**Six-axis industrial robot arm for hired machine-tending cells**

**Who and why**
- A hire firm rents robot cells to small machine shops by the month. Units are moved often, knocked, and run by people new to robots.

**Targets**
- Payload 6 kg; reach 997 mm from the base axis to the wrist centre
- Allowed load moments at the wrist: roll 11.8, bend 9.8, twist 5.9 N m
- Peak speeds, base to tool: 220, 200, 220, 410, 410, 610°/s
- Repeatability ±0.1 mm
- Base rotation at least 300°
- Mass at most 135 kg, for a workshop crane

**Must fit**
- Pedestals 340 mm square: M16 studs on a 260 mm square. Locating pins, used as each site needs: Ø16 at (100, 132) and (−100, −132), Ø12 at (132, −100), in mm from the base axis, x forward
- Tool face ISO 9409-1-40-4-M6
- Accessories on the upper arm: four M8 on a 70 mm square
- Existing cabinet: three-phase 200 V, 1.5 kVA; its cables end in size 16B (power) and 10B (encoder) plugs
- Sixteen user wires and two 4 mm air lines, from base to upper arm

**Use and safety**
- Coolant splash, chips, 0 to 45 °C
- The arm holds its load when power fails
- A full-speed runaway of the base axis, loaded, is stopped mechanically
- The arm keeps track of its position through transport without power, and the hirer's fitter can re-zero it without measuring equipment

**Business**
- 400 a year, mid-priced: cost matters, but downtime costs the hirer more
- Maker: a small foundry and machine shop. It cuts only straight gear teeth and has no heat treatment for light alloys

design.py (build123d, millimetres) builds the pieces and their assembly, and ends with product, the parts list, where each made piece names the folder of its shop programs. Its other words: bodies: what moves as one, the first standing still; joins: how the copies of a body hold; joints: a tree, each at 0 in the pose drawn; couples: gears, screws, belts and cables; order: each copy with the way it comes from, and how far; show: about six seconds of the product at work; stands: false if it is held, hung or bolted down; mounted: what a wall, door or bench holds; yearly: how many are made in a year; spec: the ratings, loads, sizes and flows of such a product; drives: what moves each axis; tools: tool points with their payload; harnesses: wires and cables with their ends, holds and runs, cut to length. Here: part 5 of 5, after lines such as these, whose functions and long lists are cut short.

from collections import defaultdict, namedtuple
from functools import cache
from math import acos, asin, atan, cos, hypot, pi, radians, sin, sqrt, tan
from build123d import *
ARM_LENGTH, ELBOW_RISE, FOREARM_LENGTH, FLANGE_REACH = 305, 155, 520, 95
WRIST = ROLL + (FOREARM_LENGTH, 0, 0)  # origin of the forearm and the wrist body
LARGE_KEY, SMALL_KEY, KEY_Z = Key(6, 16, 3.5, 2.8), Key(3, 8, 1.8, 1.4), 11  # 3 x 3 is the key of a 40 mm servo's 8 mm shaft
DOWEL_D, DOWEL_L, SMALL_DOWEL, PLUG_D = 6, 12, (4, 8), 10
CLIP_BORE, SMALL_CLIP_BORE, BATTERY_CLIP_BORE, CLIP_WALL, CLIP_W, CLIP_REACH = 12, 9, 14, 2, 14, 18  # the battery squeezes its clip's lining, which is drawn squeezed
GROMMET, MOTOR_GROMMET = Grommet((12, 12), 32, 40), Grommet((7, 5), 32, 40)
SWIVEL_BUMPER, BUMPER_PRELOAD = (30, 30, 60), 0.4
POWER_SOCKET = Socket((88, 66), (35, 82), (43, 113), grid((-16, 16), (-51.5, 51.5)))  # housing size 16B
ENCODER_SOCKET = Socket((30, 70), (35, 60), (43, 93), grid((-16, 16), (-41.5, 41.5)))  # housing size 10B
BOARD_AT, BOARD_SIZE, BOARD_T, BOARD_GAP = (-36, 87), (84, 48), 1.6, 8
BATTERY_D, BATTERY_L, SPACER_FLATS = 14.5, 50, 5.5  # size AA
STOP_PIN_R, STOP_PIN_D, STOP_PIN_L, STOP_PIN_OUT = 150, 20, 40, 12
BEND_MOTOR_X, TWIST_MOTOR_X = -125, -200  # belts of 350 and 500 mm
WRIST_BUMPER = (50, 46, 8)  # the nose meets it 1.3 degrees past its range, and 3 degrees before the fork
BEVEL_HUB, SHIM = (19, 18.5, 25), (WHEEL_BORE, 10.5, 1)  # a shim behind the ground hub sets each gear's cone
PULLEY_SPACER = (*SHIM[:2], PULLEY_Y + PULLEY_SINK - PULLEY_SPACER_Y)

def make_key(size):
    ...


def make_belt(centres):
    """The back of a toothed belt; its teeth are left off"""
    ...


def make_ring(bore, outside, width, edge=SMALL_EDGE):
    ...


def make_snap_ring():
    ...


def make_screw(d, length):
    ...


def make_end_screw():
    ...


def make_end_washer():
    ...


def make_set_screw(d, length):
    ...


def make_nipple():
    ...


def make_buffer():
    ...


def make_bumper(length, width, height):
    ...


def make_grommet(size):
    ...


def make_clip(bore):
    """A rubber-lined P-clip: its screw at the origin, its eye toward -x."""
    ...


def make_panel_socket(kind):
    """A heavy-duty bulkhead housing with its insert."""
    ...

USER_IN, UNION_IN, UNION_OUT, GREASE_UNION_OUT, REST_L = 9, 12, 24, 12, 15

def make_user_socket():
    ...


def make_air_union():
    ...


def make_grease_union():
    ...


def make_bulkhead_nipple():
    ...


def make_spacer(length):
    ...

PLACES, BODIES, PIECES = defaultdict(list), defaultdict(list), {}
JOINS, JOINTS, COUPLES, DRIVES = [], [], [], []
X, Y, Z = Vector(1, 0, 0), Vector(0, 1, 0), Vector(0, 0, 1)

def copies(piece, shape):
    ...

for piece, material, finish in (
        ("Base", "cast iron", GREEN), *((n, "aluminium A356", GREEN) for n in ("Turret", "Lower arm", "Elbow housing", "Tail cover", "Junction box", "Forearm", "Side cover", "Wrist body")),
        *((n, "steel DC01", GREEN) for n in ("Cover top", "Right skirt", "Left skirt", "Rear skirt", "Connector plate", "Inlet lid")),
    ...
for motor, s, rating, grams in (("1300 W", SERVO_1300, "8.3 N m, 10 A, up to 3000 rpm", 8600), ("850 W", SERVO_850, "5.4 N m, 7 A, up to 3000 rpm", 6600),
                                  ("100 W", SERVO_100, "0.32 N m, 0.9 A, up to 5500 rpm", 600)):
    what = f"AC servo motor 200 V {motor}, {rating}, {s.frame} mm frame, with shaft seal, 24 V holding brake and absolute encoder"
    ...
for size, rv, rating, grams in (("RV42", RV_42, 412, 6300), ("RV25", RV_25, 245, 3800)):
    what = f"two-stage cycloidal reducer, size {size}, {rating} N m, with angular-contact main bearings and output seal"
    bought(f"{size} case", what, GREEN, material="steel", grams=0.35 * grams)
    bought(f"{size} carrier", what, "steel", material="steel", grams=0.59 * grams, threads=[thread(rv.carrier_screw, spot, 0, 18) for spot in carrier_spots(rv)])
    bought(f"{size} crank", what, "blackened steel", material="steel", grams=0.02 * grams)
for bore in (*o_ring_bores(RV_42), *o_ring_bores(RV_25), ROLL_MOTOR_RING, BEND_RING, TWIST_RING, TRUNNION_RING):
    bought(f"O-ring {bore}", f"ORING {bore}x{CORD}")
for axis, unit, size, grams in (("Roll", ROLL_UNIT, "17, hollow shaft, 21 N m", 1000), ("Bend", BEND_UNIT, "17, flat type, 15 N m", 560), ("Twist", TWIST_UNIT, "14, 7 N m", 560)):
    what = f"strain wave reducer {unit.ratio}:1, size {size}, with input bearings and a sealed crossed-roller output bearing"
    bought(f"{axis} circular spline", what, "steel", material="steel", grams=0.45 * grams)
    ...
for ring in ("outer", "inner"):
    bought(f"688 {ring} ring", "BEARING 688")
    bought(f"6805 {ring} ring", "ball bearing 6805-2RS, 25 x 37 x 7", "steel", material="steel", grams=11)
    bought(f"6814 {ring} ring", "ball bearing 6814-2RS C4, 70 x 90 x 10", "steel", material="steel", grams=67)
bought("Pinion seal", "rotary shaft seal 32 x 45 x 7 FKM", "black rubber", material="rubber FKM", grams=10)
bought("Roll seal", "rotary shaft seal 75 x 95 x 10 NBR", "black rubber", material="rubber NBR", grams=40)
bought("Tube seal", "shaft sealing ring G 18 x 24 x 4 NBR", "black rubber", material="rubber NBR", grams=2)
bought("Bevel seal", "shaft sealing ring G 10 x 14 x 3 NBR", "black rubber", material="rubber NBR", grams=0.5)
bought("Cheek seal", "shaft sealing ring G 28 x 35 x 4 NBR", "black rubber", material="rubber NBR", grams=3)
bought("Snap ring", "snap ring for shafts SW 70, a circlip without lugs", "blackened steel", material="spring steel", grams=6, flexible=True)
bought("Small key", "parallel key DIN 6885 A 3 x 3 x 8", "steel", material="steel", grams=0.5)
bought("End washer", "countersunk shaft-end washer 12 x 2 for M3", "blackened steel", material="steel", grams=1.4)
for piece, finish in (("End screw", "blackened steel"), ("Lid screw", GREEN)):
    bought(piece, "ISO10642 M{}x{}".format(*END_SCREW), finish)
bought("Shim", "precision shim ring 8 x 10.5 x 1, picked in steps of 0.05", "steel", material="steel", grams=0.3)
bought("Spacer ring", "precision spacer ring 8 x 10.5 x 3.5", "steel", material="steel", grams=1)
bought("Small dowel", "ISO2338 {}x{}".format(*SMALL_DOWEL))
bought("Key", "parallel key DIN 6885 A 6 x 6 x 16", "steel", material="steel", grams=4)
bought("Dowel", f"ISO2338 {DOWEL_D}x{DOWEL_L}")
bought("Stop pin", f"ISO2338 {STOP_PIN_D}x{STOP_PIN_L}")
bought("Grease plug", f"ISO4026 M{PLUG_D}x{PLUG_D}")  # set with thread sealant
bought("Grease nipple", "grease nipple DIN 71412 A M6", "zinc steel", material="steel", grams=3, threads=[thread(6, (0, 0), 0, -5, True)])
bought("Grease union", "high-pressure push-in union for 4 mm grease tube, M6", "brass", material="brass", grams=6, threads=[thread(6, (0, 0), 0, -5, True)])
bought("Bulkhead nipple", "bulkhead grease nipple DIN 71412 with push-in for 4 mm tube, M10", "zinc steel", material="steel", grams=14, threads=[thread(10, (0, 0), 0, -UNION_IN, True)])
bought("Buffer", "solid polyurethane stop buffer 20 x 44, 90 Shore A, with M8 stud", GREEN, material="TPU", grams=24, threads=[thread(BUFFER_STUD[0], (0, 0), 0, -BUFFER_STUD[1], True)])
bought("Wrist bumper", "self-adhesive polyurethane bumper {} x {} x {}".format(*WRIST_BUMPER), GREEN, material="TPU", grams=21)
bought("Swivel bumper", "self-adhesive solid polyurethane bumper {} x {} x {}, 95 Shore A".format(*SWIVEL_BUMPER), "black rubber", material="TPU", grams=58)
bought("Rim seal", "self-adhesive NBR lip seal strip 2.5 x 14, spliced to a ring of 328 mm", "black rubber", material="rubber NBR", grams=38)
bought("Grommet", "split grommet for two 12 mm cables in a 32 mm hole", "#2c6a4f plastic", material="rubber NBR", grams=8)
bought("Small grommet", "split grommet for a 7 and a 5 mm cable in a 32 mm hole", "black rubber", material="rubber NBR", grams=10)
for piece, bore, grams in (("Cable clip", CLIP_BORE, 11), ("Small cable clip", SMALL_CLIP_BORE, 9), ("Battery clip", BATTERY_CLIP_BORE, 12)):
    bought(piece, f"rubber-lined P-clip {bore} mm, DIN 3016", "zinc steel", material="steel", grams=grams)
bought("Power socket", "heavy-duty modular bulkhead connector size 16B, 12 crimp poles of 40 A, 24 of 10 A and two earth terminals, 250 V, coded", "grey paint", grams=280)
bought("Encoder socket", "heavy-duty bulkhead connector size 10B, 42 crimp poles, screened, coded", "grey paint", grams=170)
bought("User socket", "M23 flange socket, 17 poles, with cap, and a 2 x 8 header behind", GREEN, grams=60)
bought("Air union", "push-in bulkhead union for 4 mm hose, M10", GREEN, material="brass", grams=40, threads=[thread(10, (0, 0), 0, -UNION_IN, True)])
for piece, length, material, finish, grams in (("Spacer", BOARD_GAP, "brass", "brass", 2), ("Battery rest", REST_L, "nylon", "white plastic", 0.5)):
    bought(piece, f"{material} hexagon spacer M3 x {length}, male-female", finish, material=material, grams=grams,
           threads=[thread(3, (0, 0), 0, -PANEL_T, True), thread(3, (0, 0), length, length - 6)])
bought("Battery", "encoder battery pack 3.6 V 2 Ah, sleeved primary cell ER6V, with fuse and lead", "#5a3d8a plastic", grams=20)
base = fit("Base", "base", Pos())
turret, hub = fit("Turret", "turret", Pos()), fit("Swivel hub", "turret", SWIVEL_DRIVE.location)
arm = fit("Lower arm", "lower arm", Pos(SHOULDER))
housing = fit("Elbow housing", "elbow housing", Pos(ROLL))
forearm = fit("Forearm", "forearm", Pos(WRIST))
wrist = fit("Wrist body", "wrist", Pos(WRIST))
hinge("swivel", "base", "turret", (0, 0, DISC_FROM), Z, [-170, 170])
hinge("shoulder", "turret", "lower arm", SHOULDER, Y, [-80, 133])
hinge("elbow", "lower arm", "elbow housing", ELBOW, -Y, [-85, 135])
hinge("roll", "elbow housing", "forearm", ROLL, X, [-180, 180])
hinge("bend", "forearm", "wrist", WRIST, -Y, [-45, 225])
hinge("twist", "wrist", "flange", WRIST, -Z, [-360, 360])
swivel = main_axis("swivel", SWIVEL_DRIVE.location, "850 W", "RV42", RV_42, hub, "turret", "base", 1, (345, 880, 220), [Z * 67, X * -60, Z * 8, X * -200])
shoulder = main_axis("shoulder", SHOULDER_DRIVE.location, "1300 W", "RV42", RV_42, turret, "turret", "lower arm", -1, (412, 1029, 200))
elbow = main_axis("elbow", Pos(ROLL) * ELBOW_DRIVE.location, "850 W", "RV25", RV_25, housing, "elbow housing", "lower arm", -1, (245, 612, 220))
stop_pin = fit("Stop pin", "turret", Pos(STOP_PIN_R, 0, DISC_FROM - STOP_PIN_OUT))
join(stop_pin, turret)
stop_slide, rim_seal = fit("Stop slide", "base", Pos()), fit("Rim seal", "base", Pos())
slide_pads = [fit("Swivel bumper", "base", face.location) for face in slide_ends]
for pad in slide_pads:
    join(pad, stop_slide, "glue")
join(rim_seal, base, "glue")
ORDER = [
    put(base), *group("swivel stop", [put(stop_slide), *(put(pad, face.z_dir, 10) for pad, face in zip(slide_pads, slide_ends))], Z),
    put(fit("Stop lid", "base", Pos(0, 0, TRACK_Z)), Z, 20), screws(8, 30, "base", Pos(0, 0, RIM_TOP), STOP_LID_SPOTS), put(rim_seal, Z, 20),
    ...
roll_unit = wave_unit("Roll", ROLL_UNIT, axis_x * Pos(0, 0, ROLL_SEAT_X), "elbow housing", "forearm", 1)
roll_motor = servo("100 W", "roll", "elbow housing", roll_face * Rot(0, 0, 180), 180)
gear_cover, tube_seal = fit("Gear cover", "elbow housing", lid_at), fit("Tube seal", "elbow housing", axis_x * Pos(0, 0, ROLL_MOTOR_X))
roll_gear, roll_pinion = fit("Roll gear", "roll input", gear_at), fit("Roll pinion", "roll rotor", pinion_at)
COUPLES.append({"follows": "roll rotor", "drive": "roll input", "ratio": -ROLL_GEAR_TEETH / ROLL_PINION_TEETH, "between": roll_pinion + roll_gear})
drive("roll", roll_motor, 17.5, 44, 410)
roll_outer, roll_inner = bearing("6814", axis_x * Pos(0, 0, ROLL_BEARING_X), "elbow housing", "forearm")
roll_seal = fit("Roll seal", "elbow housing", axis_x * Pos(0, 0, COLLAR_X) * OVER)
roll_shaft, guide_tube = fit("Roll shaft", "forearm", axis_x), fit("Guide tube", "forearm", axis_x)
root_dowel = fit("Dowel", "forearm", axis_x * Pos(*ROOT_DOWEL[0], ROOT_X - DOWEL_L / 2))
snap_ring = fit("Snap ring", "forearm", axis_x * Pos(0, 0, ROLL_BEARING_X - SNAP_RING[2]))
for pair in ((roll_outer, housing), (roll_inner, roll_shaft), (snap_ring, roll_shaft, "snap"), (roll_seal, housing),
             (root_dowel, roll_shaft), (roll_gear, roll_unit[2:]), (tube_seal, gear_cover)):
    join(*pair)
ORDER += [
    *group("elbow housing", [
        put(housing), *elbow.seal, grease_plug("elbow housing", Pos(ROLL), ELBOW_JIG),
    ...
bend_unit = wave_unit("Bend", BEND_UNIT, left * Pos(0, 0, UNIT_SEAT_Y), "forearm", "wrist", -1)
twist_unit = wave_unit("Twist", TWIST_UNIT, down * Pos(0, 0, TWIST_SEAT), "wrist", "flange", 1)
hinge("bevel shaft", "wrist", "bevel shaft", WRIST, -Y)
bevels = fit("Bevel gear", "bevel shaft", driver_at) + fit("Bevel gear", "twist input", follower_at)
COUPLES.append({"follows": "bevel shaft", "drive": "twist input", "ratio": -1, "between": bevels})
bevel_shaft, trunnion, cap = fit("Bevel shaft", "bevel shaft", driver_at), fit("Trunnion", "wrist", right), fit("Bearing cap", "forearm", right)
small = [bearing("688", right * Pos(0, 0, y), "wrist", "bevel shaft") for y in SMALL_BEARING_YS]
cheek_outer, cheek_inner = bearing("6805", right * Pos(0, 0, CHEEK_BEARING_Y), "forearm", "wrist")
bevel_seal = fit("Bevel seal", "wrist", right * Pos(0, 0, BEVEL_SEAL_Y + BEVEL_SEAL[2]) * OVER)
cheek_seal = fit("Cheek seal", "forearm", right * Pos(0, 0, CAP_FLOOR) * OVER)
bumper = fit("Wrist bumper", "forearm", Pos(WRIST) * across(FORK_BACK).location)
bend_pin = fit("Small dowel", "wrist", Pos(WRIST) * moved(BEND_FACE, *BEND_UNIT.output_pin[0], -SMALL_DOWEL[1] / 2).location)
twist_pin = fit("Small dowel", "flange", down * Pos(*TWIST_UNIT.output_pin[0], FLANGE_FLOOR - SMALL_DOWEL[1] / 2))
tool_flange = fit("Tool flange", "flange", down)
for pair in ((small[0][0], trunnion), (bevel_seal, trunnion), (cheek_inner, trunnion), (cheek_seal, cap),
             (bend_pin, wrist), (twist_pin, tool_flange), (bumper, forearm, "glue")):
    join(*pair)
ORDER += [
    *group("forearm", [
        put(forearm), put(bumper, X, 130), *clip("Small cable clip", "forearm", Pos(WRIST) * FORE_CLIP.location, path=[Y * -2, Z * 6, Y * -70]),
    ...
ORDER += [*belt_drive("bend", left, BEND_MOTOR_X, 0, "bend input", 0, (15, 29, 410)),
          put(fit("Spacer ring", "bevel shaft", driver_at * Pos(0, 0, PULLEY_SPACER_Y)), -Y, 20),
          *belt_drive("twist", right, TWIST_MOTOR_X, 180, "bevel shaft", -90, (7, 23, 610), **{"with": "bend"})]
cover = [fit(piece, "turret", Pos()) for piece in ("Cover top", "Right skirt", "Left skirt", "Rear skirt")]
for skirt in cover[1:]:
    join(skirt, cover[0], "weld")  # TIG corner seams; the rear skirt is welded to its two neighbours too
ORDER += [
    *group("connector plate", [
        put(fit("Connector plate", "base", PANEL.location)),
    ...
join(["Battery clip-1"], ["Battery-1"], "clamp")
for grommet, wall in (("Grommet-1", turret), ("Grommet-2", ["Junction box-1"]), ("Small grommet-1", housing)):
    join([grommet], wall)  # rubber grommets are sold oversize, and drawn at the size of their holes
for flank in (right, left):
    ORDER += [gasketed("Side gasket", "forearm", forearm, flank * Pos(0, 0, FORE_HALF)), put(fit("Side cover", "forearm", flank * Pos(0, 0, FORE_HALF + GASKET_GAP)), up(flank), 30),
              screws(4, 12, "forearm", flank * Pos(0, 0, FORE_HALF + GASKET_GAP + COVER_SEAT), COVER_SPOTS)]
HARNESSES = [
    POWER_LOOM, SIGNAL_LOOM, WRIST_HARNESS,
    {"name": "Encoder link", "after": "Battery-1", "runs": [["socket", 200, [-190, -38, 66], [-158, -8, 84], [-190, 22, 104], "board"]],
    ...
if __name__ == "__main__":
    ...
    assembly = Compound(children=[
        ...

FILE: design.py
        *copies("Snap ring", make_snap_ring()),  # Snap ring

        *copies("Key", make_key(LARGE_KEY)),  # Key
        *copies("Small key", make_key(SMALL_KEY)),  # Small key
        *copies("End washer", make_end_washer()),  # End washer
        *copies("End screw", make_end_screw()),  # End screw
        *copies("Lid screw", make_end_screw()),  # Lid screw
        *copies("Shim", make_ring(*SHIM, 0)),  # Shim
        *copies("Spacer ring", make_ring(*PULLEY_SPACER, 0)),  # Spacer ring
        *copies("Dowel", make_ring(0, DOWEL_D, DOWEL_L)),  # Dowel
        *copies("Small dowel", make_ring(0, *SMALL_DOWEL)),  # Small dowel
        *copies("Stop pin", make_ring(0, STOP_PIN_D, STOP_PIN_L, 2)),  # Stop pin
        *copies("Grease plug", make_set_screw(PLUG_D, PLUG_D)),  # Grease plug
        *copies("Grease nipple", make_nipple()),  # Grease nipple
        *copies("Grease union", make_grease_union()),  # Grease union
        *copies("Bulkhead nipple", make_bulkhead_nipple()),  # Bulkhead nipple
        *copies("Buffer", make_buffer()),  # Buffer
        *copies("Wrist bumper", make_bumper(*WRIST_BUMPER)),  # Wrist bumper
        *copies("Swivel bumper", make_bumper(*SWIVEL_BUMPER)),  # Swivel bumper
        *copies("Grommet", make_grommet(GROMMET)),  # Grommet
        *copies("Small grommet", make_grommet(MOTOR_GROMMET)),  # Small grommet
        *copies("Cable clip", make_clip(CLIP_BORE)),  # Cable clip
        *copies("Small cable clip", make_clip(SMALL_CLIP_BORE)),  # Small cable clip
        *copies("Battery clip", make_clip(BATTERY_D)),  # Battery clip
        *copies("Power socket", make_panel_socket(POWER_SOCKET)),  # Power socket
        *copies("Encoder socket", make_panel_socket(ENCODER_SOCKET)),  # Encoder socket
        *copies("User socket", make_user_socket()),  # User socket
        *copies("Air union", make_air_union()),  # Air union
        *copies("Spacer", make_spacer(BOARD_GAP)),  # Spacer
        *copies("Battery rest", make_spacer(REST_L)),  # Battery rest
        *copies("Battery", make_ring(0, BATTERY_D, BATTERY_L, 1)),  # Battery
        *copies("Screw M6x35", make_screw(6, 35)),  # Screw M6x35
        *copies("Screw M10x40", make_screw(10, 40)),  # Screw M10x40
        *copies("Screw M5x40", make_screw(5, 40)),  # Screw M5x40
        *copies("Screw M8x30", make_screw(8, 30)),  # Screw M8x30
        *copies("Screw M5x30", make_screw(5, 30)),  # Screw M5x30
        *copies("Screw M8x40", make_screw(8, 40)),  # Screw M8x40
        *copies("Screw M5x6", make_screw(5, 6)),  # Screw M5x6
        *copies("Screw M4x10", make_screw(4, 10)),  # Screw M4x10
        *copies("Screw M4x8", make_screw(4, 8)),  # Screw M4x8
        *copies("Screw M5x10", make_screw(5, 10)),  # Screw M5x10
        *copies("Screw M4x20", make_screw(4, 20)),  # Screw M4x20
        *copies("Screw M5x16", make_screw(5, 16)),  # Screw M5x16
        *copies("Screw M4x12", make_screw(4, 12)),  # Screw M4x12
        *copies("Screw M6x70", make_screw(6, 70)),  # Screw M6x70
        *copies("Screw M3x10", make_screw(3, 10)),  # Screw M3x10
        *copies("Screw M3x12", make_screw(3, 12)),  # Screw M3x12
        *copies("Screw M3x8", make_screw(3, 8)),  # Screw M3x8
        *copies("Screw M6x18", make_screw(6, 18)),  # Screw M6x18
        *copies("Bend belt", make_belt(-BEND_MOTOR_X)),  # Bend belt
        *copies("Twist belt", make_belt(-TWIST_MOTOR_X)),  # Twist belt
        *copies("Screw M3x6", make_screw(3, 6)),  # Screw M3x6
        *copies("Screw M5x8", make_screw(5, 8)),  # Screw M5x8
        *copies("Screw M5x12", make_screw(5, 12)),  # Screw M5x12
        *copies("Screw M4x16", make_screw(4, 16)),  # Screw M4x16
    ])

product = {
    "name": "Six-axis industrial robot, 6 kg, short arm",
    "yearly": 400,
    "pieces": PIECES,
    "bodies": dict(BODIES),
    "joins": JOINS,
    "joints": JOINTS,
    "couples": COUPLES,
    "drives": DRIVES,
    "tools": [{"on": "Tool flange-1", "at": list(WRIST - Z * FLANGE_REACH), "payload_kg": 6}],
    "harnesses": HARNESSES,
    "order": ORDER,
    "show": [{"move": {"swivel": -60, "shoulder": 45, "elbow": -5, "bend": 50, "twist": 90}, "seconds": 1.3},
             {"move": {"shoulder": 5, "elbow": 15, "bend": -10}, "seconds": 0.8},
             {"move": {"swivel": 70, "shoulder": -15, "elbow": 20, "roll": 90, "bend": 135, "twist": -90}, "seconds": 1.5},
             {"move": {"shoulder": 40, "elbow": 40, "roll": -90, "bend": 100, "twist": -280}, "seconds": 1.1},
             {"move": {"swivel": 0, "shoulder": 0, "elbow": 0, "roll": 0, "bend": 0, "twist": 0}, "seconds": 1.4}],
    "stands": False,
    "mounted": ["Base-1"],
    "spec": {"grams": 120000, "volts": 200, "watts": 1500, "mates": [["Tool flange-1", "PCD 40"], ["Base-1", "holes 260"]],
             "loads": [{"on": "Tool flange-1", "newtons": 59, "way": [0, 0, -1]}, {"joint": "roll", "newton_metres": 11.8},
                       {"joint": "bend", "newton_metres": 9.8}, {"joint": "twist", "newton_metres": 5.9}]},
}
